**Kick-off: station encoder for indexers and turrets**

Builders of rotary indexers, turrets and tool magazines need to tell the machine's controller which of 24 stations is in position. We will make them an absolute rotary encoder, with a terminal board on a short cable for the machine's wiring. Plan for 1,500 a year.

**Reading**
- The station must be known at power-up, without movement, anywhere within 1° of its nominal place.
- Controllers take two BCD digits on six 24 V inputs, pulled to 0 V for a one. Two more such inputs are free.
- A turret may swing past stations at 200 rpm. The controller then needs each reading held for 2 ms.
- One dead sensing channel must never pass for another station.
- Supply is 24 V DC, 150 mA at most.

**Fit**
- The bracket has a 60 H7 recess 3 mm deep, its mouth chamfered 0.5 mm, with a 30 mm opening in its floor. It holds the encoder by three M4 screws on a 50 mm circle, or by servo clamps with a 4 mm step.
- The coupling has a 10 mm bore and a set screw, and grips 15 mm of free shaft.
- Behind the bracket's face there is room 80 mm across and 100 mm long, up to where the cable bends.
- The terminal board goes in a dry junction box, in a space of 60 x 140 x 45 mm.
- Complete mass: under 600 g.

**Duty**
- 100 N on the shaft, radially or axially, halfway along the coupling's grip.
- About 5 million indexes a year for ten years.
- Oil and coolant splash, 0 to 60 °C. The encoder itself must meet IP65.

We are a sensor maker with our own machining and assembly. Regular suppliers cover castings, mouldings, sheet metal, pressings, spinnings, extrusions, printed parts, finishing, circuit boards and catalogue parts.

# The design

**What has to be read, and when**

Twenty-four stations are 15° apart. The code must be there at power-up, so a counter that needs a homing run is out. Cams with snap switches would give the lines directly, but ten years means 50 million indexes, and a switch that works at every station is past what small switches are normally rated for. A magnet with an angle chip is compact, but it needs a processor to make BCD, and one wrong angle would still come out as a well-formed station. I choose light through a slotted disc, with one lamp and one sensor per line. Nothing touches, and a lamp or sensor can fail without taking the others with it.

Six tracks carry the BCD digits. The two spare inputs take odd parity and a strobe. A dead data track changes the count of ones by one, so parity shows it. A dead parity track either shows or does no harm, and a strobe that stays dark gives no reading. A strobe stuck on is not caught yet, as the check against the brief says.

The tracks lie at radii from 12 to 23.2 mm in steps of 1.6, each 0.8 wide with 0.8 of metal between. A slit 0.8 mm wide limits each beam. That is 3.8° at the innermost track and 2.0° at the strobe, which I put outermost. Data windows span 11° and strobe windows 5°.

- The strobe is fully lit over 5 - 2 = 3°, or 1.5° each side of the station. At 200 rpm, which is 1,200° a second, that lasts 2.5 ms.
- The strobe sees its first light 3.5° from the station. Even the innermost data window is still just fully open there, so the data stands whenever the strobe can be on. With a 7° strobe, first light would come at 4.5°, where data beams are already being cut.

A glass disc could carry far finer lines, which 15° steps don't need. The disc is 0.3 mm stainless foil, laser-cut and blackened, 50 mm across. Photo-etching would suit the same shape.

**Keeping eight beams apart**

Eight infrared lamps sit on a board screwed to the body's rear face. Over them goes a black moulded guide with a closed lamp room and eight 1 mm bores, each 2.5 mm long. The steepest straight ray through a bore leans 22°. At the disc's far face, 1.1 mm above the guide, it has strayed to 0.94 mm from the bore's centre, while the next track's window starts at 1.2 mm. A foil mask on the guide carries the slits. Rays slanting through them widen the beam to 1.3 mm along the track at that face, so the angles above are for straight light. Slanting light gets through the strobe window from 3.9°, where the innermost data beam still passes more than half. The sensor board faces the disc from behind, and two 2 mm dowels line up lamps, guide and sensors.

The gap between mask and disc is 0.5 mm. Fixed shoulders would add up the errors of body, bearings, shaft, lamp board and guide. Instead the disc's hub slides on the shaft until the disc meets a 0.5 feeler, and a set screw locks it on a flat. Two unequal flats on the hub's nose let the disc on at one angle and one way up, so station 1 always faces the same way as the coupling's flat.

**A spindle that takes thrust both ways**

I rate the shaft at 111 N. Two shielded 6000 bearings stand with their centres 14 mm apart, and the load acts 25.5 mm ahead of the front one. The front bearing carries 111 x 39.5 / 14 = 313 N and the rear one 202 N, against a static rating near 1.9 kN. Bending at the front bearing is 111 x 25.5 / 98 = 29 MPa. At the circlip's groove, 9.6 mm across, it is 111 x 21.5 / 87 = 27 MPa, or about 110 with a notch factor of 4. Stainless 303 yields at roughly 240 MPa, stands some 200 in reversed bending, and resists coolant.

A wave washer behind the rear outer ring takes out the play. It gives 49 N at its nominal height of 1.4 mm, and perhaps 36 N with real bearing widths. A spring alone would give way under a 100 N inward push, so the front outer ring is set in retaining compound: 111 N over 26π x 8 = 653 mm² is only 0.17 MPa, where such compounds hold several. A bore circlip backs it. A shaft circlip backs the inner ring's light press. A pull outward runs through the shaft's collar and the bearing onto a solid shoulder in the body.

**The body and its sealed joints**

The flange body carries the bearings, the seal, the pilot and the fixings to the machine, in about 96 cm³ of metal. In steel it would weigh some 750 g and break the mass limit by itself. In aluminium 6061 it weighs about 260 g. At 1,500 a year I turn it from bar, because its seats need turning anyway.

In front, a 10 x 20 x 7 lip seal is pressed in through a 25 mm boss that enters the bracket's opening. Its spring side faces the oil, and it can be levered out from the front.

The cover is spun from 5052 sheet, 2 mm thick, then bored. Three radial screws hold it, and their holes would cut the O-ring if it had to slide past them in a close bore. So the joint is stepped. The holes lie in a 65.4 mm mouth, the ring stands 65 mm across in its groove, and a cone leads it into a 64.4 mm seat. The 1.5 mm cord is left 1.2 mm there, a squeeze of 20%.

The cable gland stands 21 mm out. On the cover's side it would reach 55 mm from the axis, and only 40 is free. It goes through the end.

**Power, and where the heat goes**

Eight lamps at 6.7 mA take 54 mA at 5 V. Eight pull-ups at 11 mA take 88 mA if a fault turns every line on. With a linear regulator that is already 142 mA, leaving almost nothing for the chips. A step-down converter brings the lamps to about 14 mA of the 24 V supply, and the total to an estimated 105 mA.

The pull-ups sit on the terminal board, so their heat, up to 0.26 W each, stays out of the sealed housing. Eight lines, the supply, two 0 V poles and the screen make twelve terminals. At 7.62 mm pitch the bought block is 93 mm long, on a board of 52 x 120 mm with 10 mm nylon standoffs.

**Putting it together**

1. Press the front bearing on the shaft up to the collar and fit its circlip. Slide both into the body from the rear, with compound on the outer ring.
2. Fit the first bore circlip, the rear bearing, wave washer, shim ring and second circlip. The compound cures under the washer's push.
3. Press in the seal over a sleeve that covers the shaft's flat.
4. Fit dowels, lamp board, guide, mask and posts, then the hub with its bonded disc, set on the feeler.
5. Fit the sensor board, connect the lamp board's lead and fit the O-ring. Thread the cable through the cover's gland and plug it in. Fold its service loop into the cover, screw the cover on and tighten the gland last.
6. Shrink the sleeve on the cable, solder the terminal board and test all stations.

**Check against the brief**

- Station known at power-up, within 1°: met by geometry, 1.5° each side before straight light is cut.
- 2 ms at 200 rpm: met, 2.5 ms. Over the 2 ms, 1.2° each side, only slanting rays are lost.
- BCD on six inputs, two more used: met.
- One dead channel: met for data and parity, and for a strobe that stays dark. Not met for a strobe stuck *on*: the controller could then read during a change, and parity won't catch every case. Before release the strobe needs a second lamp, sensor and output transistor, the two transistors in series so that the line is on only when both sensors see light; any offset between the two beams shortens the 2.5 ms and comes off one side's 1.5°. The model still has only one lamp, one sensor and one output transistor for the strobe.
- 150 mA: about 105 mA estimated, 107 with the ninth lamp, to be measured.
- Bracket: met. The pilot is 59.98 mm, and its 0.4 root radius clears the 0.5 chamfer. The 25 mm boss passes the 30 mm opening. The M4 circle and the 4 mm rim for clamps are there.
- Coupling: met, 18 mm of free shaft.
- Room: met, 69 mm over the cover's screw heads and 83 mm to the gland's end.
- Junction box: met for the board with its terminals, 52 x 120 x 36.6 mm. The free cores, up to 68 mm long, must be folded in beside or under it, which is to be tested.
- Mass: met, 540 g.
- 100 N: met, rated 111 N. If the light press or the compound slips under an inward push, each circlip allows 0.1 mm, and up to 0.12 more beside a narrow bearing, before it holds. Together that is 0.44 mm toward the sensor board, 2.3 mm behind the disc; the sensors' height must be checked against it before release.
- Ten years of indexing: about 2 million turns, little for the bearings: 313 N on a 4.6 kN rating gives some 3,000 million. Lamp ageing and the seal's wear on the unhardened shaft are to be tested.
- Oil and coolant splash, IP65 and 0 to 60 °C: to be tested. The terminal board is open and depends on its dry box.

The optics need the most testing. With all placement errors added I expect about 85% of a beam to pass, and an aged, hot sensor to give about 90 µA where 40 switches it.

design.py (build123d, millimetres) builds the pieces and their assembly, and ends with product, the parts list, where each made piece names the folder of its shop programs. Its other words: bodies: what moves as one, the first standing still; joins: how the copies of a body hold; joints: a tree, each at 0 in the pose drawn; order: each copy with the way it comes from, and how far; show: about six seconds of the product at work; stands: false if it is held, hung or bolted down; mounted: what a wall, door or bench holds; part_of: the larger machine; yearly: how many are made in a year; spec: the ratings, loads, sizes and flows of such a product; harnesses: wires and cables with their ends, holds and runs, cut to length.

FILE: design.py
"""Absolute optical station encoder, 24 stations in BCD with strobe and parity, and its terminal board."""
import math

from build123d import *


# Encoder pieces are built along z: 0 is the pilot's face, +z runs into the cover, +y points to the read head.
BREAK = 0.3  # broken edges
ROOT_R = 0.4  # roots of boss and pilot

# Flange body
BODY_D = 68
BODY_END = 35
BOSS_D, BOSS_H = 25, 3
PILOT_D, PILOT_H = 59.98, 3  # 60 h7, centres the encoder in a bracket whose bore is chamfered 0.5 to clear the root
GROOVE_Z, GROOVE_W = 7, 3  # for servo clamps with a 4 mm step
GROOVE_D = 60
COVER_Z = 12
SPIGOT_D, SPIGOT_END = 65.3, 18  # the land that takes the cover screws
ORING_LAND, SPIGOT_LEAD = 64.3, 1  # a step smaller, so that the cover's screw holes pass clear of the ring
ORING_CORD = 1.5  # squeezed 20 %, fitted with silicone grease
ORING_Z, ORING_W, ORING_ROOT = 22, 2.1, 62
MOUNT_R, MOUNT_ANGLE = 25, 30  # 3 x M4 on a 50 circle
POST_R, POST_H = 28.5, 10
COVER_SCREW_Z, COVER_SCREW_ANGLE = 15, 90
M4 = dict(d=4, pitch=0.7, drill=3.3, sink=5.4, tap_depth=8, depth=10.5)
M25 = dict(d=2.5, pitch=0.45, drill=2.05, sink=3, tap_depth=7, depth=8.5)
M25_CLEAR, POST_HOLE = 2.7, 3
DRILL_POINT = 118

# Seal (10 x 20 x 7, form A of DIN 3760), pressed home on a shoulder over a sleeve that covers the shaft's end and flat
SEAL_D, SEAL_W, SEAL_DEPTH = 20, 7, 7.3
SEAL_LEAD = (0.4, 1.1)  # 20 degrees
SEAL_SHOULDER_D = 17

# Bearings (ISO 15, 6000). The front one is located; the wave washer pushes the rear one, and with it the spindle, onto the body's shoulder.
BEARING_BORE, BEARING_D, BEARING_W = 10, 26, 8
BALL_CIRCLE, BALL_D, RACEWAY_R = 18, 4.76, 2.4
BEARING_SEAT = 26.02  # G7: the front outer ring is set in retaining compound, the rear one slides
RELIEF_D, RELIEF_W = 23, 2  # the shoulder bears on the outer ring only
FRONT_Z, BEARING_GAP = 8, 6
GAP_Z = FRONT_Z + BEARING_W
REAR_Z = GAP_Z + BEARING_GAP
WAVE_Z = REAR_Z + BEARING_W
WAVE_OD, WAVE_ID, WAVE_T, WAVE_H = 25.6, 20.8, 0.3, 1.4  # 2.5 high when free, 49 N at this height
WAVE_BITE = 0.15  # its crests are drawn this far into the rings that they press
SHIM_OD, SHIM_ID, SHIM_T = 25.9, 19, 0.5  # DIN 988, carries the wave washer over the circlip's gap
BORE_CLIP_D, BORE_CLIP_T = 27.2, 1.2  # DIN 472
SHAFT_CLIP_D, SHAFT_CLIP_T = 9.6, 1  # DIN 471
CLIP_PLAY = 0.1  # room to fit a circlip beside a bearing of full width
REAR_CLIP_Z = WAVE_Z + WAVE_H + SHIM_T
BORE_GROOVES_Z = (GAP_Z, REAR_CLIP_Z - CLIP_PLAY)
SHAFT_GROOVE_Z = FRONT_Z - SHAFT_CLIP_T - CLIP_PLAY

# Shaft
SHAFT_D, SHAFT_TIP = 9.99, -21  # 10 g6, takes the coupling
FLAT_DEPTH = 1
FLAT_L = 15
JOURNAL_D = 10  # j5, a light press in the inner rings
COLLAR_D = 12.5  # between the bearings, so that each goes on from its own end
NECK_D, NECK_W = 9.6, 1  # run-out for the grinding wheel
STUB_D, STUB_Z, SHAFT_END = 7.99, 31, 43  # 8 g5
STUB_FLAT_DEPTH, STUB_FLAT_L = 0.5, 8

# Read head and code
STATIONS = 24
TRACKS = ["D1", "D2", "D4", "D8", "D10", "D20", "PARITY", "STROBE"]  # from the inside outward
TRACK_R = [12 + 1.6 * i for i in range(len(TRACKS))]
TRACK_W, DATA_ANGLE, STROBE_ANGLE = 0.8, 11, 5
HEAD_Y = (TRACK_R[0] + TRACK_R[-1]) / 2
BOARD_T, FOIL_T = 1.6, 0.3
AIR_GAP = 0.5  # set by sliding the hub onto a feeler before its screw is tightened
DOWELS = [(side * 16, 22.5) for side in (-1, 1)]  # line up emitter board, light guide and sensor board
DOWEL_D, DOWEL_L, DOWEL_IN, DOWEL_HOLE = 2, 18, 5, 2.1
DOWEL_SEAT = dict(d=DOWEL_D, drill=1.85, sink=2.4, ream_depth=5.5, depth=7)  # H7
GUIDE_W, GUIDE_L, GUIDE_H = 12, 14.8, 5
GUIDE_BORE, GUIDE_DRAFT, GUIDE_R, GUIDE_ROOT_R = 1, 1, 0.5, 0.25
LAMP_ROOM = (9, 12.8, 2.5)  # shut all round, so that light leaves by the bores only
PLATE_W, PLATE_L, PLATE_T, PLATE_R, PLATE_Y = 38, 11, 2, 3, 20  # the guide's foot
GUIDE_SCREWS = [(side * 9.5, HEAD_Y) for side in (-1, 1)]
PIP_D, PIPS = 1, [(side * 2.2, HEAD_Y + side * 5) for side in (-1, 1)]  # locate the mask
MASK_W, MASK_L, MASK_R, MASK_HOLE = 7.6, 14, 0.5, 1.1
SLIT_W, SLIT_L = 0.8, 1
GUIDE_Z = BODY_END + BOARD_T
MASK_Z = GUIDE_Z + GUIDE_H
DISC_Z = MASK_Z + FOIL_T + AIR_GAP
DISC_D, DISC_BORE = 50, 14.2
HUB_D, HUB_BORE, HUB_L = 19, 8, 8.4
HUB_Z = DISC_Z - HUB_L
HUB_NOSE_D, HUB_NOSE_H = 14, 0.8
KEY_X, KEY_Y = 6, 5  # two unequal flats: the disc is pushed home on them, and fits at one angle and one way up only
SET_SCREW_D, SET_SCREW_PITCH, SET_SCREW_L = 3, 0.5, 5

# Inner boards
INNER_BOARD_D = 63
EMITTER_W, EMITTER_Y = 40, HEAD_Y - GUIDE_L / 2
LAMP_SOCKET, LAMP_INLET = (0, 28.5), (8.5, 24.5)  # the two ends of the emitter lead
NOTCH_W, NOTCH_Y = 7, 25.8  # passes the emitter lead
CABLE_SOCKET = (0, -19.5)
SENSOR_Z = BODY_END + POST_H

# Cover and cable
COVER_L = 53
COVER_T, COVER_R = 2, 3  # wall and inside corner
MOUTH_D, MOUTH_L = 65.4, 6.5  # fits the spigot, and is wider than the O-ring stands
SEAT_D, SEAT_L, SEAT_LEAD = 64.4, 24, 2  # seats the O-ring behind a 14 degree cone
COVER_SINK, COVER_HEAD_D, COVER_HEAD_RIM = 4.5, 5, 0.25  # the heads stand a little proud
COVER_END = COVER_Z + COVER_L
GLAND_HOLE, GLAND_H = 12.2, 21  # M12 x 1.5
CABLE_D = 6  # ten cores and a screen in an oil-proof jacket
SLEEVE_D, SLEEVE_L = 7.6, 35
JACKET_IN, CORES_D = 27, 4.2  # the jacket ends inside the sleeve, which closes on the cores

# Terminal board, built about its middle with the block toward +x
PANEL_W, PANEL_L = 52, 120
FEET = [(x * 21, y * 55) for x in (-1, 1) for y in (-1, 1)]
FOOT_H, FOOT_AF, FOOT_THREAD, FOOT_HOLE = 10, 8, 5, 5.3  # half the thread takes the nylon screw, half the panel's
RESISTOR_X, RESISTOR_SPAN = -3.7, 20.32
RESISTOR_Y = [10.16 * place for place in (5, 4, 3, 2, -3, -4, -5, -1)]  # in the order of the tracks
SUPPLY_DIODE = (-12, 13)
POLES, POLE_PITCH, PIN_D, PIN_HOLE = 12, 7.62, 1.2, 1.5
POLE_Y = [POLE_PITCH * ((POLES - 1) / 2 - i) for i in range(POLES)]
BLOCK_X, BLOCK_W, BLOCK_H, BLOCK_LIFT, BLOCK_WALL, LID_T = 16.5, 17, 25, 1.5, 1.6, 2
BLOCK_L = POLES * POLE_PITCH + BLOCK_WALL
BLOCK_FLOOR = 13
EAR_X, EAR_W = (-6.25, 4.75), 4.5  # the lid clips between these
CORES = [("D1", "white"), ("D2", "orange"), ("+24V", "red"), ("D4", "brown"), ("D8", "blue"), ("STROBE", "grey"),
         ("D10", "violet"), ("D20", "green"), ("PARITY", "yellow"), ("SCREEN", "clear"), ("GND", "black")]  # the screen ends in a sleeved drain wire
CORE_PADS = [(-22, 7.2 * (5 - i)) for i in range(len(CORES))]  # soldered from below
CORE_LENGTHS = [68, 63, 59, 56, 54, 53, 53, 54, 56, 59, 63]
SOCKET_NETS = [*TRACKS, "SCREEN", "GND", "+24V"]

ENCODER = Location(Plane((0, 0, BODY_D / 2), x_dir=(-1, 0, 0), z_dir=(0, 1, 0))) * Rot(0, 0, -6)
ROTOR = ENCODER * Rot(0, 0, -8 * 360 / STATIONS)
PANEL = Pos(100.5, 291, FOOT_H) * Rot(0, 0, 16.5)
SLEEVE = Pos(7.5, 244.5, 5) * Rot(0, 0, 42) * Rot(0, 80, 0)

UP, DOWN = (Align.CENTER, Align.CENTER, Align.MIN), (Align.CENTER, Align.CENTER, Align.MAX)
MOUNTS, POSTS = ([(at.position.X, at.position.Y) for at in PolarLocations(r, 3, MOUNT_ANGLE)] for r in (MOUNT_R, POST_R))


def radial(diameter):
    """The three places of the cover screws, z pointing outward."""
    return [Rot(0, 0, COVER_SCREW_ANGLE + 120 * i) * Pos(diameter / 2, 0, COVER_SCREW_Z) * Rot(0, 90, 0) for i in range(3)]


def corners(sketch, *points):
    return [sketch.vertices().sort_by_distance((r, z, 0))[0] for r, z in points]


def turned(*outline):
    """A plain solid of revolution from (radius, z) points."""
    with BuildPart() as solid:
        with BuildSketch(Plane.XZ):
            Polygon(*outline, align=None)
        revolve(axis=Axis.Z)
    return solid.part


def reamed_hole(d, drill, sink, ream_depth, depth):
    point = drill / 2 / math.tan(math.radians(DRILL_POINT / 2))
    return turned((0, 1), (sink / 2 + 1, 1), (d / 2, (d - sink) / 2), (d / 2, -ream_depth), (drill / 2, -ream_depth), (drill / 2, -depth), (0, -depth - point))


def tapped_hole(d, pitch, drill, sink, tap_depth, depth):
    return reamed_hole(d, drill, sink, tap_depth, depth)


def keyed(d):
    """A circle with the two flats of the hub's nose. The long one lies on the side of the set screw and of station 1."""
    with BuildSketch() as outline:
        Circle(d / 2)
        with Locations((KEY_X, KEY_Y)):
            Rectangle(d, d, align=Align.MAX, mode=Mode.INTERSECT)
    return outline.sketch


def windows():
    """(track, angle) of every window of the disc. Station 1 is read when the shaft's flat faces the read head."""
    for station in range(1, STATIONS + 1):
        tens, units = divmod(station, 10)
        bits = [units >> i & 1 for i in range(4)] + [tens >> i & 1 for i in range(2)]
        bits += [1 - sum(bits) % 2, 1]  # odd parity, strobe
        yield from ((track, 90 + (station - 1) * 360 / STATIONS) for track, bit in enumerate(bits) if bit)


def window_angle(track):
    return STROBE_ANGLE if TRACKS[track] == "STROBE" else DATA_ANGLE


# ---------------------------------------------------------------- made pieces
def make_flange_body():
    seal, boss, pilot, rim, groove, seat = (d / 2 for d in (SEAL_D, BOSS_D, PILOT_D, BODY_D, GROOVE_D, BEARING_SEAT))
    spigot, rear, relief, shoulder = (d / 2 for d in (SPIGOT_D, ORING_LAND, RELIEF_D, SEAL_SHOULDER_D))
    land, seal_end = GROOVE_Z + GROOVE_W, SEAL_DEPTH - BOSS_H
    with BuildPart() as body:
        with BuildSketch(Plane.XZ) as section:
            Polygon((seal + SEAL_LEAD[0], -BOSS_H), (boss, -BOSS_H), (boss, 0), (pilot, 0), (pilot, PILOT_H), (rim, PILOT_H), (rim, GROOVE_Z),
                    (groove, GROOVE_Z), (groove, land), (rim, land), (rim, COVER_Z), (spigot, COVER_Z), (spigot, SPIGOT_END),
                    (rear, SPIGOT_END + spigot - rear), (rear, BODY_END), (seat, BODY_END), (seat, FRONT_Z), (relief, FRONT_Z), (relief, FRONT_Z - RELIEF_W),
                    (shoulder, FRONT_Z - RELIEF_W), (shoulder, seal_end), (seal, seal_end), (seal, SEAL_LEAD[1] - BOSS_H), align=None)
            chamfer(corners(section, (boss, -BOSS_H), (pilot, 0), (rim, PILOT_H), (rim, GROOVE_Z), (rim, land), (rim, COVER_Z), (seat, BODY_END)), BREAK)
            chamfer(corners(section, (rear, BODY_END)), SPIGOT_LEAD)
            fillet(corners(section, (boss, 0), (pilot, PILOT_H)), ROOT_R)
            with Locations((ORING_ROOT / 2, ORING_Z)):
                Rectangle(ORING_CORD, ORING_W, align=Align.MIN, mode=Mode.SUBTRACT)
            with Locations(*[(0, z) for z in BORE_GROOVES_Z]):
                Rectangle(BORE_CLIP_D / 2, BORE_CLIP_T + CLIP_PLAY, align=Align.MIN, mode=Mode.SUBTRACT)
        revolve(axis=Axis.Z)
        with Locations(*MOUNTS):
            add(tapped_hole(**M4), rotation=(180, 0, 0), mode=Mode.SUBTRACT)
        with Locations(*[(x, y, BODY_END) for x, y in POSTS + GUIDE_SCREWS], *radial(SPIGOT_D)):
            add(tapped_hole(**M25), mode=Mode.SUBTRACT)
        with Locations(*[(x, y, BODY_END) for x, y in DOWELS]):
            add(reamed_hole(**DOWEL_SEAT), mode=Mode.SUBTRACT)
    return body.part


def make_shaft():
    end, collar, neck, journal, stub = (d / 2 for d in (SHAFT_D, COLLAR_D, NECK_D, JOURNAL_D, STUB_D))
    with BuildPart() as shaft:
        with BuildSketch(Plane.XZ) as section:
            Polygon((0, SHAFT_TIP), (end, SHAFT_TIP), (end, FRONT_Z), (journal, FRONT_Z), (journal, GAP_Z), (collar, GAP_Z), (collar, REAR_Z),
                    (journal, REAR_Z), (journal, STUB_Z), (stub, STUB_Z), (stub, SHAFT_END), (0, SHAFT_END), align=None)
            chamfer(corners(section, (end, SHAFT_TIP), (journal, STUB_Z), (stub, SHAFT_END)), BREAK)
            with Locations((neck, GAP_Z - NECK_W), (neck, REAR_Z)):
                Rectangle(collar, NECK_W, align=Align.MIN, mode=Mode.SUBTRACT)
            with Locations((SHAFT_CLIP_D / 2, SHAFT_GROOVE_Z)):
                Rectangle(collar, SHAFT_CLIP_T + CLIP_PLAY, align=Align.MIN, mode=Mode.SUBTRACT)
        revolve(axis=Axis.Z)
        with Locations((0, end, SHAFT_TIP)):  # for the coupling's screw
            Box(SHAFT_D, 2 * FLAT_DEPTH, FLAT_L, align=UP, mode=Mode.SUBTRACT)
        with Locations((0, stub, SHAFT_END)):  # for the hub's screw
            Box(STUB_D, 2 * STUB_FLAT_DEPTH, STUB_FLAT_L, align=DOWN, mode=Mode.SUBTRACT)
    return shaft.part


def make_disc_hub():
    with BuildPart() as hub:
        Cylinder(HUB_D / 2, HUB_L, align=UP)
        with BuildSketch(Plane.XY.offset(HUB_L)):
            add(keyed(HUB_NOSE_D))
        extrude(amount=HUB_NOSE_H)
        Hole(HUB_BORE / 2)
        chamfer(hub.edges().group_by(Axis.Z)[0], BREAK)
        with Locations((0, 0, HUB_L / 2)):
            Cylinder(SET_SCREW_D / 2, HUB_D, rotation=(-90, 0, 0), align=UP, mode=Mode.SUBTRACT)
    return hub.part


def window(track):
    span = window_angle(track)
    with BuildSketch() as opening:
        with BuildLine():
            inner, outer = (CenterArc((0, 0), TRACK_R[track] + side * TRACK_W / 2, -span / 2, span) for side in (-1, 1))
            Line(inner @ 0, outer @ 0)
            Line(inner @ 1, outer @ 1)
        make_face()
    return opening.sketch


def make_code_disc():
    openings = [window(track) for track in range(len(TRACKS))]
    with BuildPart() as disc:
        with BuildSketch():
            Circle(DISC_D / 2)
            add(keyed(DISC_BORE), mode=Mode.SUBTRACT)
            add([Rot(0, 0, angle) * openings[track] for track, angle in windows()], mode=Mode.SUBTRACT)
        extrude(amount=FOIL_T)
    return disc.part


def make_slit_mask():
    with BuildPart() as mask:
        with BuildSketch():
            with Locations((0, HEAD_Y)):
                RectangleRounded(MASK_W, MASK_L, MASK_R)
            with Locations(*[(0, r) for r in TRACK_R]):
                Rectangle(SLIT_W, SLIT_L, mode=Mode.SUBTRACT)
            with Locations(*PIPS):
                Circle(MASK_HOLE / 2, mode=Mode.SUBTRACT)
        extrude(amount=FOIL_T)
    return mask.part


def lamp_room():
    width, length, height = LAMP_ROOM
    with BuildPart() as room:
        with BuildSketch(), Locations((0, HEAD_Y)):
            RectangleRounded(width, length, GUIDE_R)
        extrude(amount=height, taper=GUIDE_DRAFT)
        fillet(room.edges().group_by(Axis.Z)[-1], GUIDE_ROOT_R)
    return room.part


def make_light_guide():
    with BuildPart() as guide:
        with BuildSketch(), Locations((0, HEAD_Y)):
            RectangleRounded(GUIDE_W, GUIDE_L, GUIDE_R)
        extrude(amount=GUIDE_H, taper=GUIDE_DRAFT)
        with BuildSketch(), Locations((0, PLATE_Y)):
            RectangleRounded(PLATE_W, PLATE_L, PLATE_R)
        extrude(amount=PLATE_T, taper=GUIDE_DRAFT)
        foot = guide.faces().filter_by(Plane.XY).sort_by(Axis.Z)[1]
        fillet([edge for edge in foot.edges() if abs(edge.center().X) < GUIDE_W / 2 and edge.center().Y < HEAD_Y + GUIDE_L / 2], GUIDE_ROOT_R)
        add(lamp_room(), mode=Mode.SUBTRACT)
        with Locations(*[(0, r) for r in TRACK_R]):
            Hole(GUIDE_BORE / 2)
        with Locations(*GUIDE_SCREWS):
            Hole(M25_CLEAR / 2)
        with Locations(*DOWELS):
            Hole(DOWEL_HOLE / 2)
        with Locations(*[(x, y, GUIDE_H) for x, y in PIPS]):
            Cylinder(PIP_D / 2, FOIL_T, align=UP)
    return guide.part


def make_cover():
    inside, mouth, seat, cone, step = BODY_D / 2 - COVER_T, MOUTH_D / 2, SEAT_D / 2, COVER_Z + MOUTH_L, COVER_Z + SEAT_L
    with BuildPart() as cover:
        with BuildSketch(Plane.XZ) as section:
            Polygon((mouth, COVER_Z), (BODY_D / 2, COVER_Z), (BODY_D / 2, COVER_END), (GLAND_HOLE / 2, COVER_END), (GLAND_HOLE / 2, COVER_END - COVER_T),
                    (inside, COVER_END - COVER_T), (inside, step + SEAT_LEAD), (seat, step), (seat, cone + SEAT_LEAD), (mouth, cone), align=None)
            chamfer(corners(section, (mouth, COVER_Z)), BREAK)
            fillet(corners(section, (inside, COVER_END - COVER_T)), COVER_R)
            fillet(corners(section, (BODY_D / 2, COVER_END)), COVER_R + COVER_T)
        revolve(axis=Axis.Z)
        with Locations(*radial(BODY_D)):
            Cylinder(M25_CLEAR / 2, 4 * COVER_T, mode=Mode.SUBTRACT)
            Cone(0, COVER_SINK, COVER_SINK, mode=Mode.SUBTRACT)  # 90 degree countersink
    return cover.part


def make_emitter_board():
    with BuildPart() as board:
        with BuildSketch():
            Circle(INNER_BOARD_D / 2)
            with Locations((0, EMITTER_Y)):
                Rectangle(EMITTER_W, INNER_BOARD_D, align=(Align.CENTER, Align.MIN), mode=Mode.INTERSECT)
        extrude(amount=BOARD_T)
        with Locations(*GUIDE_SCREWS):
            Hole(M25_CLEAR / 2)
        with Locations(*DOWELS):
            Hole(DOWEL_HOLE / 2)
    return board.part


def make_sensor_board():
    with BuildPart() as board:
        with BuildSketch():
            Circle(INNER_BOARD_D / 2)
            with Locations((0, NOTCH_Y)):
                RectangleRounded(NOTCH_W, 2 * NOTCH_W, 1, align=(Align.CENTER, Align.MIN), mode=Mode.SUBTRACT)
        extrude(amount=BOARD_T)
        with Locations(*POSTS):
            Hole(POST_HOLE / 2)
        with Locations(*DOWELS):
            Hole(DOWEL_HOLE / 2)
    return board.part


def make_terminal_board():
    with BuildPart() as board:
        Box(PANEL_W, PANEL_L, BOARD_T, align=UP)
        with Locations(*FEET):
            Hole(FOOT_HOLE / 2)
        with Locations(*[(BLOCK_X, y) for y in POLE_Y]):
            Hole(PIN_HOLE / 2)
    return board.part


# ---------------------------------------------------------------- bought pieces, to their makers' sizes
def make_shaft_seal():
    """The open side with the spring lies at z = 0 and faces the machine's oil. Case and lip are drawn as they sit, pressed to size."""
    lip, case = SHAFT_D / 2, SEAL_D / 2
    return turned((8.5, 0), (case - BREAK, 0), (case, BREAK), (case, SEAL_W - BREAK), (case - BREAK, SEAL_W), (6.4, SEAL_W), (6.2, 5), (lip, 1.6), (6, 0.4),
                  (7.1, 0.4), (7.1, 0.8), (6.6, 1.2), (6.6, 2.2), (7.2, 3), (7.2, 5), (8.5, 5))


def make_garter_spring():
    with BuildPart() as spring, Locations((0, 0, 1.7)):
        Torus(7.15, 0.55)  # a close-wound coil
    return spring.part


def make_bearing_inner():
    r = BEARING_BORE / 2
    with BuildPart() as ring:
        add(turned((r + BREAK, 0), (7.55, 0), (7.55, BEARING_W), (r + BREAK, BEARING_W), (r, BEARING_W - BREAK), (r, BREAK)))
        with Locations((0, 0, BEARING_W / 2)):
            Torus(BALL_CIRCLE / 2, RACEWAY_R, mode=Mode.SUBTRACT)
    return ring.part


def make_bearing_outer():
    r, w = BEARING_D / 2, BEARING_W  # balls, cage and shields are one with this ring
    with BuildPart() as ring:
        add(turned((7.65, BREAK), (10.5, BREAK), (10.5, 0), (r - BREAK, 0), (r, BREAK), (r, w - BREAK), (r - BREAK, w), (10.5, w), (10.5, w - BREAK), (7.65, w - BREAK)))
        with Locations((0, 0, w / 2)):
            Torus(BALL_CIRCLE / 2, BALL_D / 2)
    return ring.part


def make_bore_circlip():
    with BuildPart() as clip:
        with BuildSketch():
            Circle(BORE_CLIP_D / 2)
            with Locations((0, -0.6)):
                Circle(11.4, mode=Mode.SUBTRACT)
            with Locations((0, -10.4)):  # lugs
                Rectangle(13, 4)
            Circle(BORE_CLIP_D / 2, mode=Mode.INTERSECT)
            Rectangle(5.3, BORE_CLIP_D, align=(Align.CENTER, Align.MAX), mode=Mode.SUBTRACT)
            with Locations((-4.6, -10.2), (4.6, -10.2)):
                Circle(1, mode=Mode.SUBTRACT)
        extrude(amount=BORE_CLIP_T)
    return clip.part


def make_shaft_circlip():
    with BuildPart() as clip:
        with BuildSketch():
            with Locations((0, 0.4)):
                Circle(6.2)
            with Locations((0, -5.2)):  # lugs
                RectangleRounded(8.4, 4.6, 1)
            Circle(SHAFT_CLIP_D / 2, mode=Mode.SUBTRACT)
            Rectangle(2.4, SHAFT_CLIP_D, align=(Align.CENTER, Align.MAX), mode=Mode.SUBTRACT)
            with Locations((-2.7, -6), (2.7, -6)):
                Circle(0.75, mode=Mode.SUBTRACT)
        extrude(amount=SHAFT_CLIP_T)
    return clip.part


def make_wave_washer():
    wave, turns = (WAVE_H - WAVE_T) / 2 + WAVE_BITE, [math.radians(a) for a in range(0, 360, 10)]
    rims = [Edge.make_spline([(d / 2 * math.cos(a), d / 2 * math.sin(a), wave + wave * math.cos(3 * a)) for a in turns], periodic=True) for d in (WAVE_ID, WAVE_OD)]
    with BuildPart() as washer:
        extrude(Face.make_surface_from_curves(*rims), amount=WAVE_T, dir=(0, 0, 1))
    return washer.part


def flat_ring(outside, bore, thickness):
    with BuildPart() as ring:
        Cylinder(outside / 2, thickness, align=UP)
        Hole(bore / 2)
    return ring.part


def make_dowel():
    with BuildPart() as dowel:
        Cylinder(DOWEL_D / 2, DOWEL_L, align=UP)
        chamfer(dowel.edges().filter_by(GeomType.CIRCLE), DOWEL_D / 10)
    return dowel.part


def make_o_ring():
    """As stretched onto the root of its groove."""
    with BuildPart() as ring:
        Torus((ORING_ROOT + ORING_CORD) / 2, ORING_CORD / 2)
    return ring.part


def cross_recess(span, depth):
    with BuildPart() as recess:
        Box(span, span / 5, depth, align=DOWN)
        Box(span / 5, span, depth, align=DOWN)
        Cone(span / 6, span / 2, depth, align=DOWN, mode=Mode.INTERSECT)
    return recess.part


def pan_screw(d, length, head_d, head_h, crown):
    with BuildPart() as screw:
        Cylinder(head_d / 2, head_h, align=UP)
        fillet(screw.edges().group_by(Axis.Z)[-1], crown)
        Cylinder(d / 2, length, align=DOWN)
        with Locations((0, 0, head_h)):
            add(cross_recess(d, head_h / 2), mode=Mode.SUBTRACT)
    return screw.part


def make_cover_screw():
    head, shank = COVER_HEAD_D / 2, M25["d"] / 2
    with BuildPart() as screw:
        add(turned((0, 0), (head, 0), (head, -COVER_HEAD_RIM), (shank, shank - head - COVER_HEAD_RIM), (shank, -6), (0, -6)))
        add(cross_recess(2.6, 1.2), mode=Mode.SUBTRACT)
    return screw.part


def make_set_screw():
    r = SET_SCREW_D / 2
    with BuildPart() as screw:
        add(turned((0, 0), (r, 0), (r, 0.4 - SET_SCREW_L), (r - 0.4, -SET_SCREW_L), (0, -SET_SCREW_L)))
        with BuildSketch():
            RegularPolygon(r / 2, 6, major_radius=False)
        extrude(amount=-r, mode=Mode.SUBTRACT)
    return screw.part


def hexagon(across_flats, z, height, bore=0):
    with BuildPart() as nut:
        with BuildSketch(Plane.XY.offset(z)):
            RegularPolygon(across_flats / 2, 6, major_radius=False, rotation=30)
        extrude(amount=height)
        if bore:
            Hole(bore / 2)
    return nut.part


def make_post():
    with BuildPart() as post:
        add(hexagon(5, 0, POST_H))
        Cylinder(M25["d"] / 2, 6, align=DOWN)
        with Locations((0, 0, POST_H)):
            Hole(M25["d"] / 2, 6)
    return post.part


def make_gland_body():
    with BuildPart() as body:
        add(turned((3.9, -7), (6, -7), (6, 1), (6.2, 1), (6.2, 14), (4.9, 14), (4.9, 5), (3.9, 5)))
        add(hexagon(15, 1, 4, 12))
    return body.part


def make_gland_seal():
    return turned((CABLE_D / 2, 5), (4.9, 5), (4.9, 14.7), (4.2, 19.5), (CABLE_D / 2, 19.5))


def make_gland_cap():
    with BuildPart() as cap:
        add(turned((6.2, 6), (7.2, 6), (7.2, 16), (6.4, 19), (4.8, GLAND_H), (4.2, GLAND_H), (4.2, 19.5), (4.9, 14.7), (6.2, 14.2)))
        add(hexagon(15, 6, 7.5, 14))
    return cap.part


def make_shrink_sleeve():
    """As shrunk over the end of the jacket and down onto the cores."""
    jacket, cores, wall, neck = CABLE_D / 2, CORES_D / 2, (SLEEVE_D - CABLE_D) / 2, (JACKET_IN + SLEEVE_L) / 2
    return turned((jacket, 0), (jacket + wall, 0), (jacket + wall, JACKET_IN + wall), (cores + wall, neck), (cores + wall, SLEEVE_L),
                  (cores, SLEEVE_L), (cores, neck), (jacket, JACKET_IN + wall))


def make_nylon_standoff():
    return hexagon(FOOT_AF, -FOOT_H, FOOT_H, FOOT_THREAD)


def make_terminal_block():
    with BuildPart() as block:
        with Locations((0, 0, BLOCK_LIFT)):
            Box(BLOCK_W, BLOCK_L, BLOCK_H - LID_T - BLOCK_LIFT, align=UP)
        with Locations(*[(0, y) for y in POLE_Y]):  # a foot round each pin
            Box(BLOCK_W - 4, POLE_PITCH - 2, BLOCK_LIFT, align=UP)
            Hole(PIN_D / 2)
        with Locations(*[(BLOCK_WALL, y, BLOCK_FLOOR) for y in POLE_Y]):  # bays, open to the board's edge
            Box(BLOCK_W, POLE_PITCH - BLOCK_WALL, BLOCK_H, align=UP, mode=Mode.SUBTRACT)
        add(lid_ears())
    return block.part


def lid_ears():
    with BuildPart() as ears:
        with BuildSketch(*[Plane.XZ.offset(side * (BLOCK_L - BLOCK_WALL) / 2) for side in (-1, 1)]):
            with Locations(*[(x, BLOCK_H - LID_T) for x in EAR_X]):
                Rectangle(EAR_W, LID_T, align=(Align.CENTER, Align.MIN))
            with Locations((EAR_X[0] + EAR_W / 2, BLOCK_H - LID_T / 4), (EAR_X[1] - EAR_W / 2, BLOCK_H - LID_T / 4)):
                Circle(LID_T / 5)  # barbs over the lid's tab
        extrude(amount=BLOCK_WALL / 2, both=True)
    return ears.part


def make_terminal_lid():
    with BuildPart() as lid:
        with Locations((0.5, 0, BLOCK_H)):
            Box(BLOCK_W + 1, BLOCK_L, LID_T, align=DOWN)
        fillet(lid.edges().filter_by(Axis.Y).group_by(Axis.Z)[-1], LID_T / 2)
        add(lid_ears(), mode=Mode.SUBTRACT)
    return lid.part


def make_terminal():
    """Solder pin, clamp plate and M3 screw of one pole."""
    with BuildPart() as terminal:
        with Locations((0, 0, BLOCK_FLOOR)):
            Cylinder(PIN_D / 2, BLOCK_FLOOR + BOARD_T + 1.5, align=DOWN)
            Box(7, 5.8, 2, align=UP)
        with Locations((0, 0, BLOCK_FLOOR + 2)):
            add(pan_screw(3, 1, 5.5, 2.2, 1))
    return terminal.part


def spot(frame, *point):
    return list((frame * Pos(*point)).position)


def way(frame, *direction):
    return list((frame * Pos(*direction)).position - frame.position)


if __name__ == "__main__":
    inner_ring, outer_ring, post, cover_screw = make_bearing_inner(), make_bearing_outer(), make_post(), make_cover_screw()
    board_screw, guide_screw, nylon_screw = pan_screw(2.5, 6, 5, 2.1, 1.2), pan_screw(2.5, 8, 5, 2.1, 1.2), pan_screw(FOOT_THREAD, 6, 10, 3.8, 0.8)
    standoff, terminal, bore_circlip, dowel = make_nylon_standoff(), make_terminal(), make_bore_circlip(), make_dowel()
    seal, gland, block = ENCODER * Pos(0, 0, SEAL_DEPTH - SEAL_W - BOSS_H), ENCODER * Pos(0, 0, COVER_END), PANEL * Pos(BLOCK_X, 0, BOARD_T)
    head_top = BODY_D + COVER_HEAD_D - COVER_SINK + 2 * COVER_HEAD_RIM
    assembly = Compound(children=[
        ENCODER * make_flange_body(),  # Flange body-1
        ROTOR * make_shaft(),  # Shaft-1
        seal * make_shaft_seal(),  # Shaft seal-1
        seal * make_garter_spring(),  # Garter spring-1
        *[ROTOR * Pos(0, 0, z) * inner_ring for z in (FRONT_Z, REAR_Z)],  # Bearing inner ring
        *[ENCODER * Pos(0, 0, z) * outer_ring for z in (FRONT_Z, REAR_Z)],  # Bearing outer ring
        *[ENCODER * Pos(0, 0, z) * bore_circlip for z in (GAP_Z, REAR_CLIP_Z)],  # Bore circlip
        ENCODER * Pos(0, 0, WAVE_Z - WAVE_BITE) * make_wave_washer(),  # Wave washer-1
        ENCODER * Pos(0, 0, WAVE_Z + WAVE_H) * flat_ring(SHIM_OD, SHIM_ID, SHIM_T),  # Shim ring-1
        ROTOR * Pos(0, 0, FRONT_Z - SHAFT_CLIP_T) * make_shaft_circlip(),  # Shaft circlip-1
        ROTOR * Pos(0, 0, HUB_Z) * make_disc_hub(),  # Disc hub-1
        ROTOR * Pos(0, STUB_D / 2 - STUB_FLAT_DEPTH + SET_SCREW_L, HUB_Z + HUB_L / 2) * Rot(-90, 0, 0) * make_set_screw(),  # Set screw-1
        ROTOR * Pos(0, 0, DISC_Z) * make_code_disc(),  # Code disc-1
        *[ENCODER * Pos(x, y, BODY_END - DOWEL_IN) * dowel for x, y in DOWELS],  # Dowel
        ENCODER * Pos(0, 0, BODY_END) * make_emitter_board(),  # Emitter board-1
        ENCODER * Pos(0, 0, GUIDE_Z) * make_light_guide(),  # Light guide-1
        ENCODER * Pos(0, 0, MASK_Z) * make_slit_mask(),  # Slit mask-1
        *[ENCODER * Pos(x, y, GUIDE_Z + PLATE_T) * guide_screw for x, y in GUIDE_SCREWS],  # Guide screw
        *[ENCODER * Pos(0, 0, BODY_END) * at * post for at in PolarLocations(POST_R, 3, MOUNT_ANGLE)],  # Post
        ENCODER * Pos(0, 0, SENSOR_Z) * make_sensor_board(),  # Sensor board-1
        *[ENCODER * Pos(x, y, SENSOR_Z + BOARD_T) * board_screw for x, y in POSTS],  # Board screw
        ENCODER * Pos(0, 0, ORING_Z + ORING_W / 2) * make_o_ring(),  # O-ring-1
        ENCODER * make_cover(),  # Cover-1
        *[ENCODER * at * cover_screw for at in radial(head_top)],  # Cover screw
        gland * make_gland_body(),  # Gland body-1
        gland * flat_ring(15, 12, 1),  # Gland washer-1
        gland * make_gland_seal(),  # Gland seal-1
        gland * make_gland_cap(),  # Gland cap-1
        gland * hexagon(18, -COVER_T - 5, 5, 12),  # Gland locknut-1
        SLEEVE * make_shrink_sleeve(),  # Shrink sleeve-1
        PANEL * make_terminal_board(),  # Terminal board-1
        block * make_terminal_block(),  # Terminal block-1
        block * make_terminal_lid(),  # Terminal lid-1
        *[block * Pos(0, y) * terminal for y in POLE_Y],  # Terminal
        *[PANEL * Pos(x, y) * standoff for x, y in FEET],  # Nylon standoff
        *[PANEL * Pos(x, y, BOARD_T) * nylon_screw for x, y in FEET],  # Nylon screw
    ])


def copies(name, count):
    return [f"{name}-{i + 1}" for i in range(count)]


def thread(male, d, pitch, start, end):
    return {"male": male, "d": d, "pitch": pitch, "from": [0, 0, start], "to": [0, 0, end]}


def bought(name, material, finish, grams, **more):
    return {"bought": name, "material": material, "finish": finish, "grams": grams, **more}


def put(names, direction, travel=40):
    return {"put": [names] if isinstance(names, str) else names, "from": direction, "travel": travel}


SEAL = "rotary shaft seal 10 x 20 x 7, type A, nbr"
BEARING = "deep groove ball bearing 6000-2Z C3, 10 x 26 x 8, shielded, greased for life"
GLAND = "black nylon cable gland M12 x 1.5 for 6 mm cable, IP68"  # its seals are drawn as tightened
BLOCK = "barrier terminal block with lid, 12 poles, pcb 7.62 mm, 300 V, 15 A"
REAR, FRONT, ABOVE, BELOW = [0, 1, 0], [0, -1, 0], [0, 0, 1], [0, 0, -1]

EMITTER_LEAD = {
    "name": "Emitter lead", "after": "Sensor board-1",
    "ends": {"lamps": {"board": "Emitter board-1", "ref": "J1"}, "feed": {"board": "Sensor board-1", "ref": "J2"}},
    "runs": [["lamps", 30, spot(ENCODER, *LAMP_SOCKET, SENSOR_Z + 6), spot(ENCODER, LAMP_INLET[0] / 2, NOTCH_Y, SENSOR_Z + 13), "feed"]],
    "wires": [["+5V", "lamps.1", "feed.1", "AWG28 red", 0.06], ["GND", "lamps.2", "feed.2", "AWG28 black", 0.06]],
}
AMPS = {net: 0.011 for net in TRACKS} | {"SCREEN": 0, "GND": 0.13, "+24V": 0.04}
SERVICE_LOOP = [(2, -8, 51), (15, -3, 53), (21, 8, 55), (11, 16, 55), (1, 9, 52)]  # lets the cover be drawn back to the plug
ENCODER_CABLE = {
    "name": "Encoder cable", "after": "O-ring-1",
    "ends": {"plug": {"board": "Sensor board-1", "ref": "J1", "fitted_in_place": True},
             "inner": {"by": "strip", "at": spot(ENCODER, 0, 0, COVER_END - 8), "along": REAR},
             "outer": {"by": "strip", "at": spot(SLEEVE, 0, 0, JACKET_IN), "along": way(SLEEVE, 0, 0, 1)},
             **{colour: {"board": "Terminal board-1", "ref": f"J{i + 1}", "out": BELOW} for i, (net, colour) in enumerate(CORES)}},
    "holds": {"gland": {"by": "Gland seal-1", "at": spot(ENCODER, 0, 0, COVER_END + 12), "along": REAR},
              "sleeve": {"by": "Shrink sleeve-1", "at": spot(SLEEVE, 0, 0, JACKET_IN / 2), "along": way(SLEEVE, 0, 0, 1)},
              "fan": {"at": spot(SLEEVE, 0, 0, SLEEVE_L + 1), "along": way(SLEEVE, 0, 0, 1)}},
    "runs": [["plug", 85, *[spot(ENCODER, *at) for at in SERVICE_LOOP], "inner"],
             ["inner", 20, "gland", 210, [-10, 118, 31], [-30, 148, 18], [-36, 176, 7], [-24, 207, 4], [-7, 230, 4], "sleeve", JACKET_IN / 2, "outer",
              SLEEVE_L + 1 - JACKET_IN, "fan"],
             *[["fan", length, spot(PANEL, x - 8, y, -4), colour] for (x, y), (net, colour), length in zip(CORE_PADS, CORES, CORE_LENGTHS)]],
    "cables": [{"kind": "10x0.14 screened cable", "d": CABLE_D, "from": "inner", "to": "outer",
                "cores": [[net, str(i + 1), str(i + 1), colour, AMPS[net]] for i, (net, colour) in enumerate(CORES)]}],
    "wires": [wire for i, (net, colour) in enumerate(CORES) for wire in (
        [net, f"plug.{SOCKET_NETS.index(net) + 1}", f"inner.{i + 1}", f"0.14 mm2 {colour}", AMPS[net]],
        [net, f"outer.{i + 1}", f"{colour}.1", f"0.14 mm2 {colour}", AMPS[net]])],
}

product = {
    "name": "Station encoder with terminal board",
    "yearly": 1500,
    "part_of": "rotary indexer",
    "stands": False,
    "mounted": ["Flange body-1", *copies("Nylon standoff", 4)],
    "pieces": {
        "Flange body": {"folder": "flange_body", "material": "aluminium 6061-T6", "finish": "aluminium"},
        "Shaft": {"folder": "shaft", "material": "stainless steel 303", "finish": "stainless steel"},
        "Disc hub": {"folder": "disc_hub", "material": "aluminium 6061-T6", "finish": "aluminium"},
        "Code disc": {"folder": "code_disc", "material": "stainless steel 304", "finish": "blackened steel"},
        "Slit mask": {"folder": "slit_mask", "material": "stainless steel 304", "finish": "blackened steel"},
        "Light guide": {"folder": "light_guide", "material": "PBT-GF30", "finish": "black plastic"},
        "Cover": {"folder": "cover", "material": "aluminium 5052-H32", "finish": "#62665e paint"},
        "Emitter board": {"folder": "emitter_board", "material": "FR4", "finish": "green"},
        "Sensor board": {"folder": "sensor_board", "material": "FR4", "finish": "green"},
        "Terminal board": {"folder": "terminal_board", "material": "FR4", "finish": "green"},
        "Shaft seal": bought(SEAL, "rubber NBR", "black rubber", 3.5),
        "Garter spring": bought(SEAL, "spring steel", "steel", 0.2),
        "Bearing inner ring": bought(BEARING, "bearing steel 100Cr6", "steel", 5),
        "Bearing outer ring": bought(BEARING, "bearing steel 100Cr6", "steel", 14),
        "Bore circlip": bought("bore circlip DIN 472 26 x 1.2, groove 27.2 x 1.3", "spring steel", "blackened spring steel", 1.6),
        "Shaft circlip": bought("shaft circlip DIN 471 10 x 1, groove 9.6 x 1.1", "spring steel", "blackened spring steel", 0.4),
        "Wave washer": bought("wave spring washer for bearing 6000, 25.6 x 20.8 x 0.3, 2.5 free, 49 N at 1.4", "spring steel", "bright steel", 0.4, flexible=True),
        "Shim ring": bought("shim ring 19 x 26 x 0.5, steel, DIN 988", "steel", "steel", 1),
        "Dowel": {"bought": "ISO2338 2x18"},
        "Set screw": {"bought": "ISO4026 M3x5"},
        "Guide screw": {"bought": "ISO7045 M2.5x8"},
        "Board screw": {"bought": "ISO7045 M2.5x6"},
        "Post": bought("male-female hexagon standoff M2.5 x 10 + 6, 5 across flats, brass", "brass", "brass", 1.8,
                       threads=[thread(True, 2.5, 0.45, 0, -6), thread(False, 2.5, 0.45, POST_H, POST_H - 6)]),
        "O-ring": {"bought": "ORING 61x1.5", "material": "rubber NBR"},
        "Cover screw": bought("countersunk screw with cross recess JIS B 1111 M2.5 x 6, nickel-plated", "steel", "nickel", 0.3, threads=[thread(True, 2.5, 0.45, -1.5, -6)]),
        "Gland body": bought(GLAND, "PA6", "black plastic", 2, threads=[thread(True, 12, 1.5, 1, -7)]),
        "Gland washer": bought(GLAND, "rubber NBR", "black rubber", 0.1),
        "Gland seal": bought(GLAND, "rubber NBR", "black rubber", 0.6),
        "Gland cap": bought(GLAND, "PA6", "black plastic", 1.3),
        "Gland locknut": bought(GLAND, "PA6", "black plastic", 1, threads=[thread(False, 12, 1.5, -COVER_T, -COVER_T - 5)]),
        "Shrink sleeve": bought("heat-shrink tube 9 / 3, adhesive-lined, 35 long", "polyolefin", "#3a3b38 plastic", 0.5),
        "Terminal block": bought(BLOCK, "PBT-GF30 V0", "#34362f plastic", 24),
        "Terminal lid": bought(BLOCK, "PC", "#e6e3bc plastic", 4),
        "Terminal": bought(BLOCK, "brass", "nickel", 1.2),
        "Nylon standoff": bought("hexagon standoff M5 x 10, female-female, 8 across flats, nylon", "PA6", "#e3dfa8 plastic", 0.5, threads=[thread(False, FOOT_THREAD, 0.8, 0, -FOOT_H)]),
        "Nylon screw": bought("pan head screw DIN 7985 M5 x 6, nylon", "PA6", "#e9e7b8 plastic", 0.5, threads=[thread(True, FOOT_THREAD, 0.8, 0, -6)]),
    },
    "bodies": {
        "frame": ["Flange body-1"],
        "rotor": ["Shaft-1", *copies("Bearing inner ring", 2), "Shaft circlip-1", "Disc hub-1", "Set screw-1", "Code disc-1"],
    },
    "joins": [
        ["Shaft seal-1", "Flange body-1", "press"],
        *[[ring, "Shaft-1", "press"] for ring in copies("Bearing inner ring", 2)],
        *[[dowel, "Flange body-1", "press"] for dowel in copies("Dowel", 2)],
        ["Bearing outer ring-1", "Flange body-1", "glue"],  # medium-strength retaining compound, cured under the wave washer's push
        *[[clip, "Flange body-1", "snap"] for clip in copies("Bore circlip", 2)],
        ["Shaft circlip-1", "Shaft-1", "snap"],
        ["Terminal lid-1", "Terminal block-1", "snap"],
        ["Code disc-1", "Disc hub-1", "glue"],
        ["Slit mask-1", "Light guide-1", "glue"],
        ["Set screw-1", "Disc hub-1", "glue"],
        *[[screw, "Flange body-1", "glue"] for screw in copies("Guide screw", 2) + copies("Post", 3) + copies("Cover screw", 3)],
        *[[screw, post, "glue"] for screw, post in zip(copies("Board screw", 3), copies("Post", 3))],
        *[[pin, "Terminal board-1", "solder"] for pin in copies("Terminal", POLES)],
    ],
    "joints": [{"name": "shaft", "type": "hinge", "on": "frame", "moves": "rotor", "at": spot(ENCODER, 0, 0, GAP_Z), "axis": REAR}],
    "order": [
        {"put": ["Flange body-1"]},
        {"group": "spindle", "steps": [{"put": ["Shaft-1"]}, put(["Bearing inner ring-1", "Bearing outer ring-1"], FRONT), put("Shaft circlip-1", FRONT)]},
        put("@spindle", REAR, 60),
        put("Bore circlip-1", REAR),
        put(["Bearing inner ring-2", "Bearing outer ring-2"], REAR),
        put("Wave washer-1", REAR),
        put("Shim ring-1", REAR),
        put("Bore circlip-2", REAR),
        put(["Shaft seal-1", "Garter spring-1"], FRONT),
        put(copies("Dowel", 2), REAR),
        put("Emitter board-1", REAR),
        put("Light guide-1", REAR),
        put(copies("Guide screw", 2), REAR),
        put("Slit mask-1", REAR),
        put(copies("Post", 3), REAR),  # before the disc, which leaves no room for the socket
        {"group": "disc", "steps": [{"put": ["Disc hub-1"]}, put("Code disc-1", REAR)]},
        put("@disc", REAR),  # onto the feeler
        put("Set screw-1", way(ROTOR, 0, 1, 0)),
        put("Sensor board-1", REAR),
        put(copies("Board screw", 3), REAR),
        put("O-ring-1", REAR),
        {"group": "cover", "steps": [{"put": ["Cover-1"]}, put(["Gland body-1", "Gland washer-1", "Gland seal-1", "Gland cap-1"], REAR), put("Gland locknut-1", FRONT, 60)]},
        put("@cover", REAR, 60),  # threaded on the cable beforehand; the service loop folds into it, and the gland's cap is tightened last
        *[put(screw, way(ENCODER * at, 0, 0, 1), 15) for screw, at in zip(copies("Cover screw", 3), radial(BODY_D))],
        put("Shrink sleeve-1", way(SLEEVE, 0, 0, 1)),  # slid over the cable and shrunk on it before the cores are soldered
        {"group": "panel", "steps": [{"put": ["Terminal board-1"]}, put(["Terminal block-1", "Terminal lid-1", *copies("Terminal", POLES)], ABOVE),
                                     put(copies("Nylon screw", 4), ABOVE), put(copies("Nylon standoff", 4), BELOW, 10)]},
        put("@panel", ABOVE),
    ],
    "harnesses": [EMITTER_LEAD, ENCODER_CABLE],
    "show": [*[{"move": {"shaft": 45 * i}, "seconds": 0.7} for i in range(1, 5)], {"move": {"shaft": 720}, "seconds": 3.2, "steady": True}],
    "spec": {
        "volts": 24, "watts": 3, "grams": 540,
        "mates": [["Flange body-1", "PCD 50"], ["Flange body-1", "M4"], ["Flange body-1", "pilot 60 h7, for a bore chamfered 0.5"],
                  ["Flange body-1", "groove for servo clamps with a 4 mm step"], ["Shaft-1", "shaft end 10 g6"], ["Flange body-1", "housing seat 6000"], ["Shaft-1", "shaft seat 6000"]],
        "loads": [{"on": "Shaft-1", "newtons": 111, "way": direction, "at": spot(ENCODER, 0, 0, SHAFT_TIP + FLAT_L / 2)} for direction in (BELOW, REAR, FRONT)],
    },
}
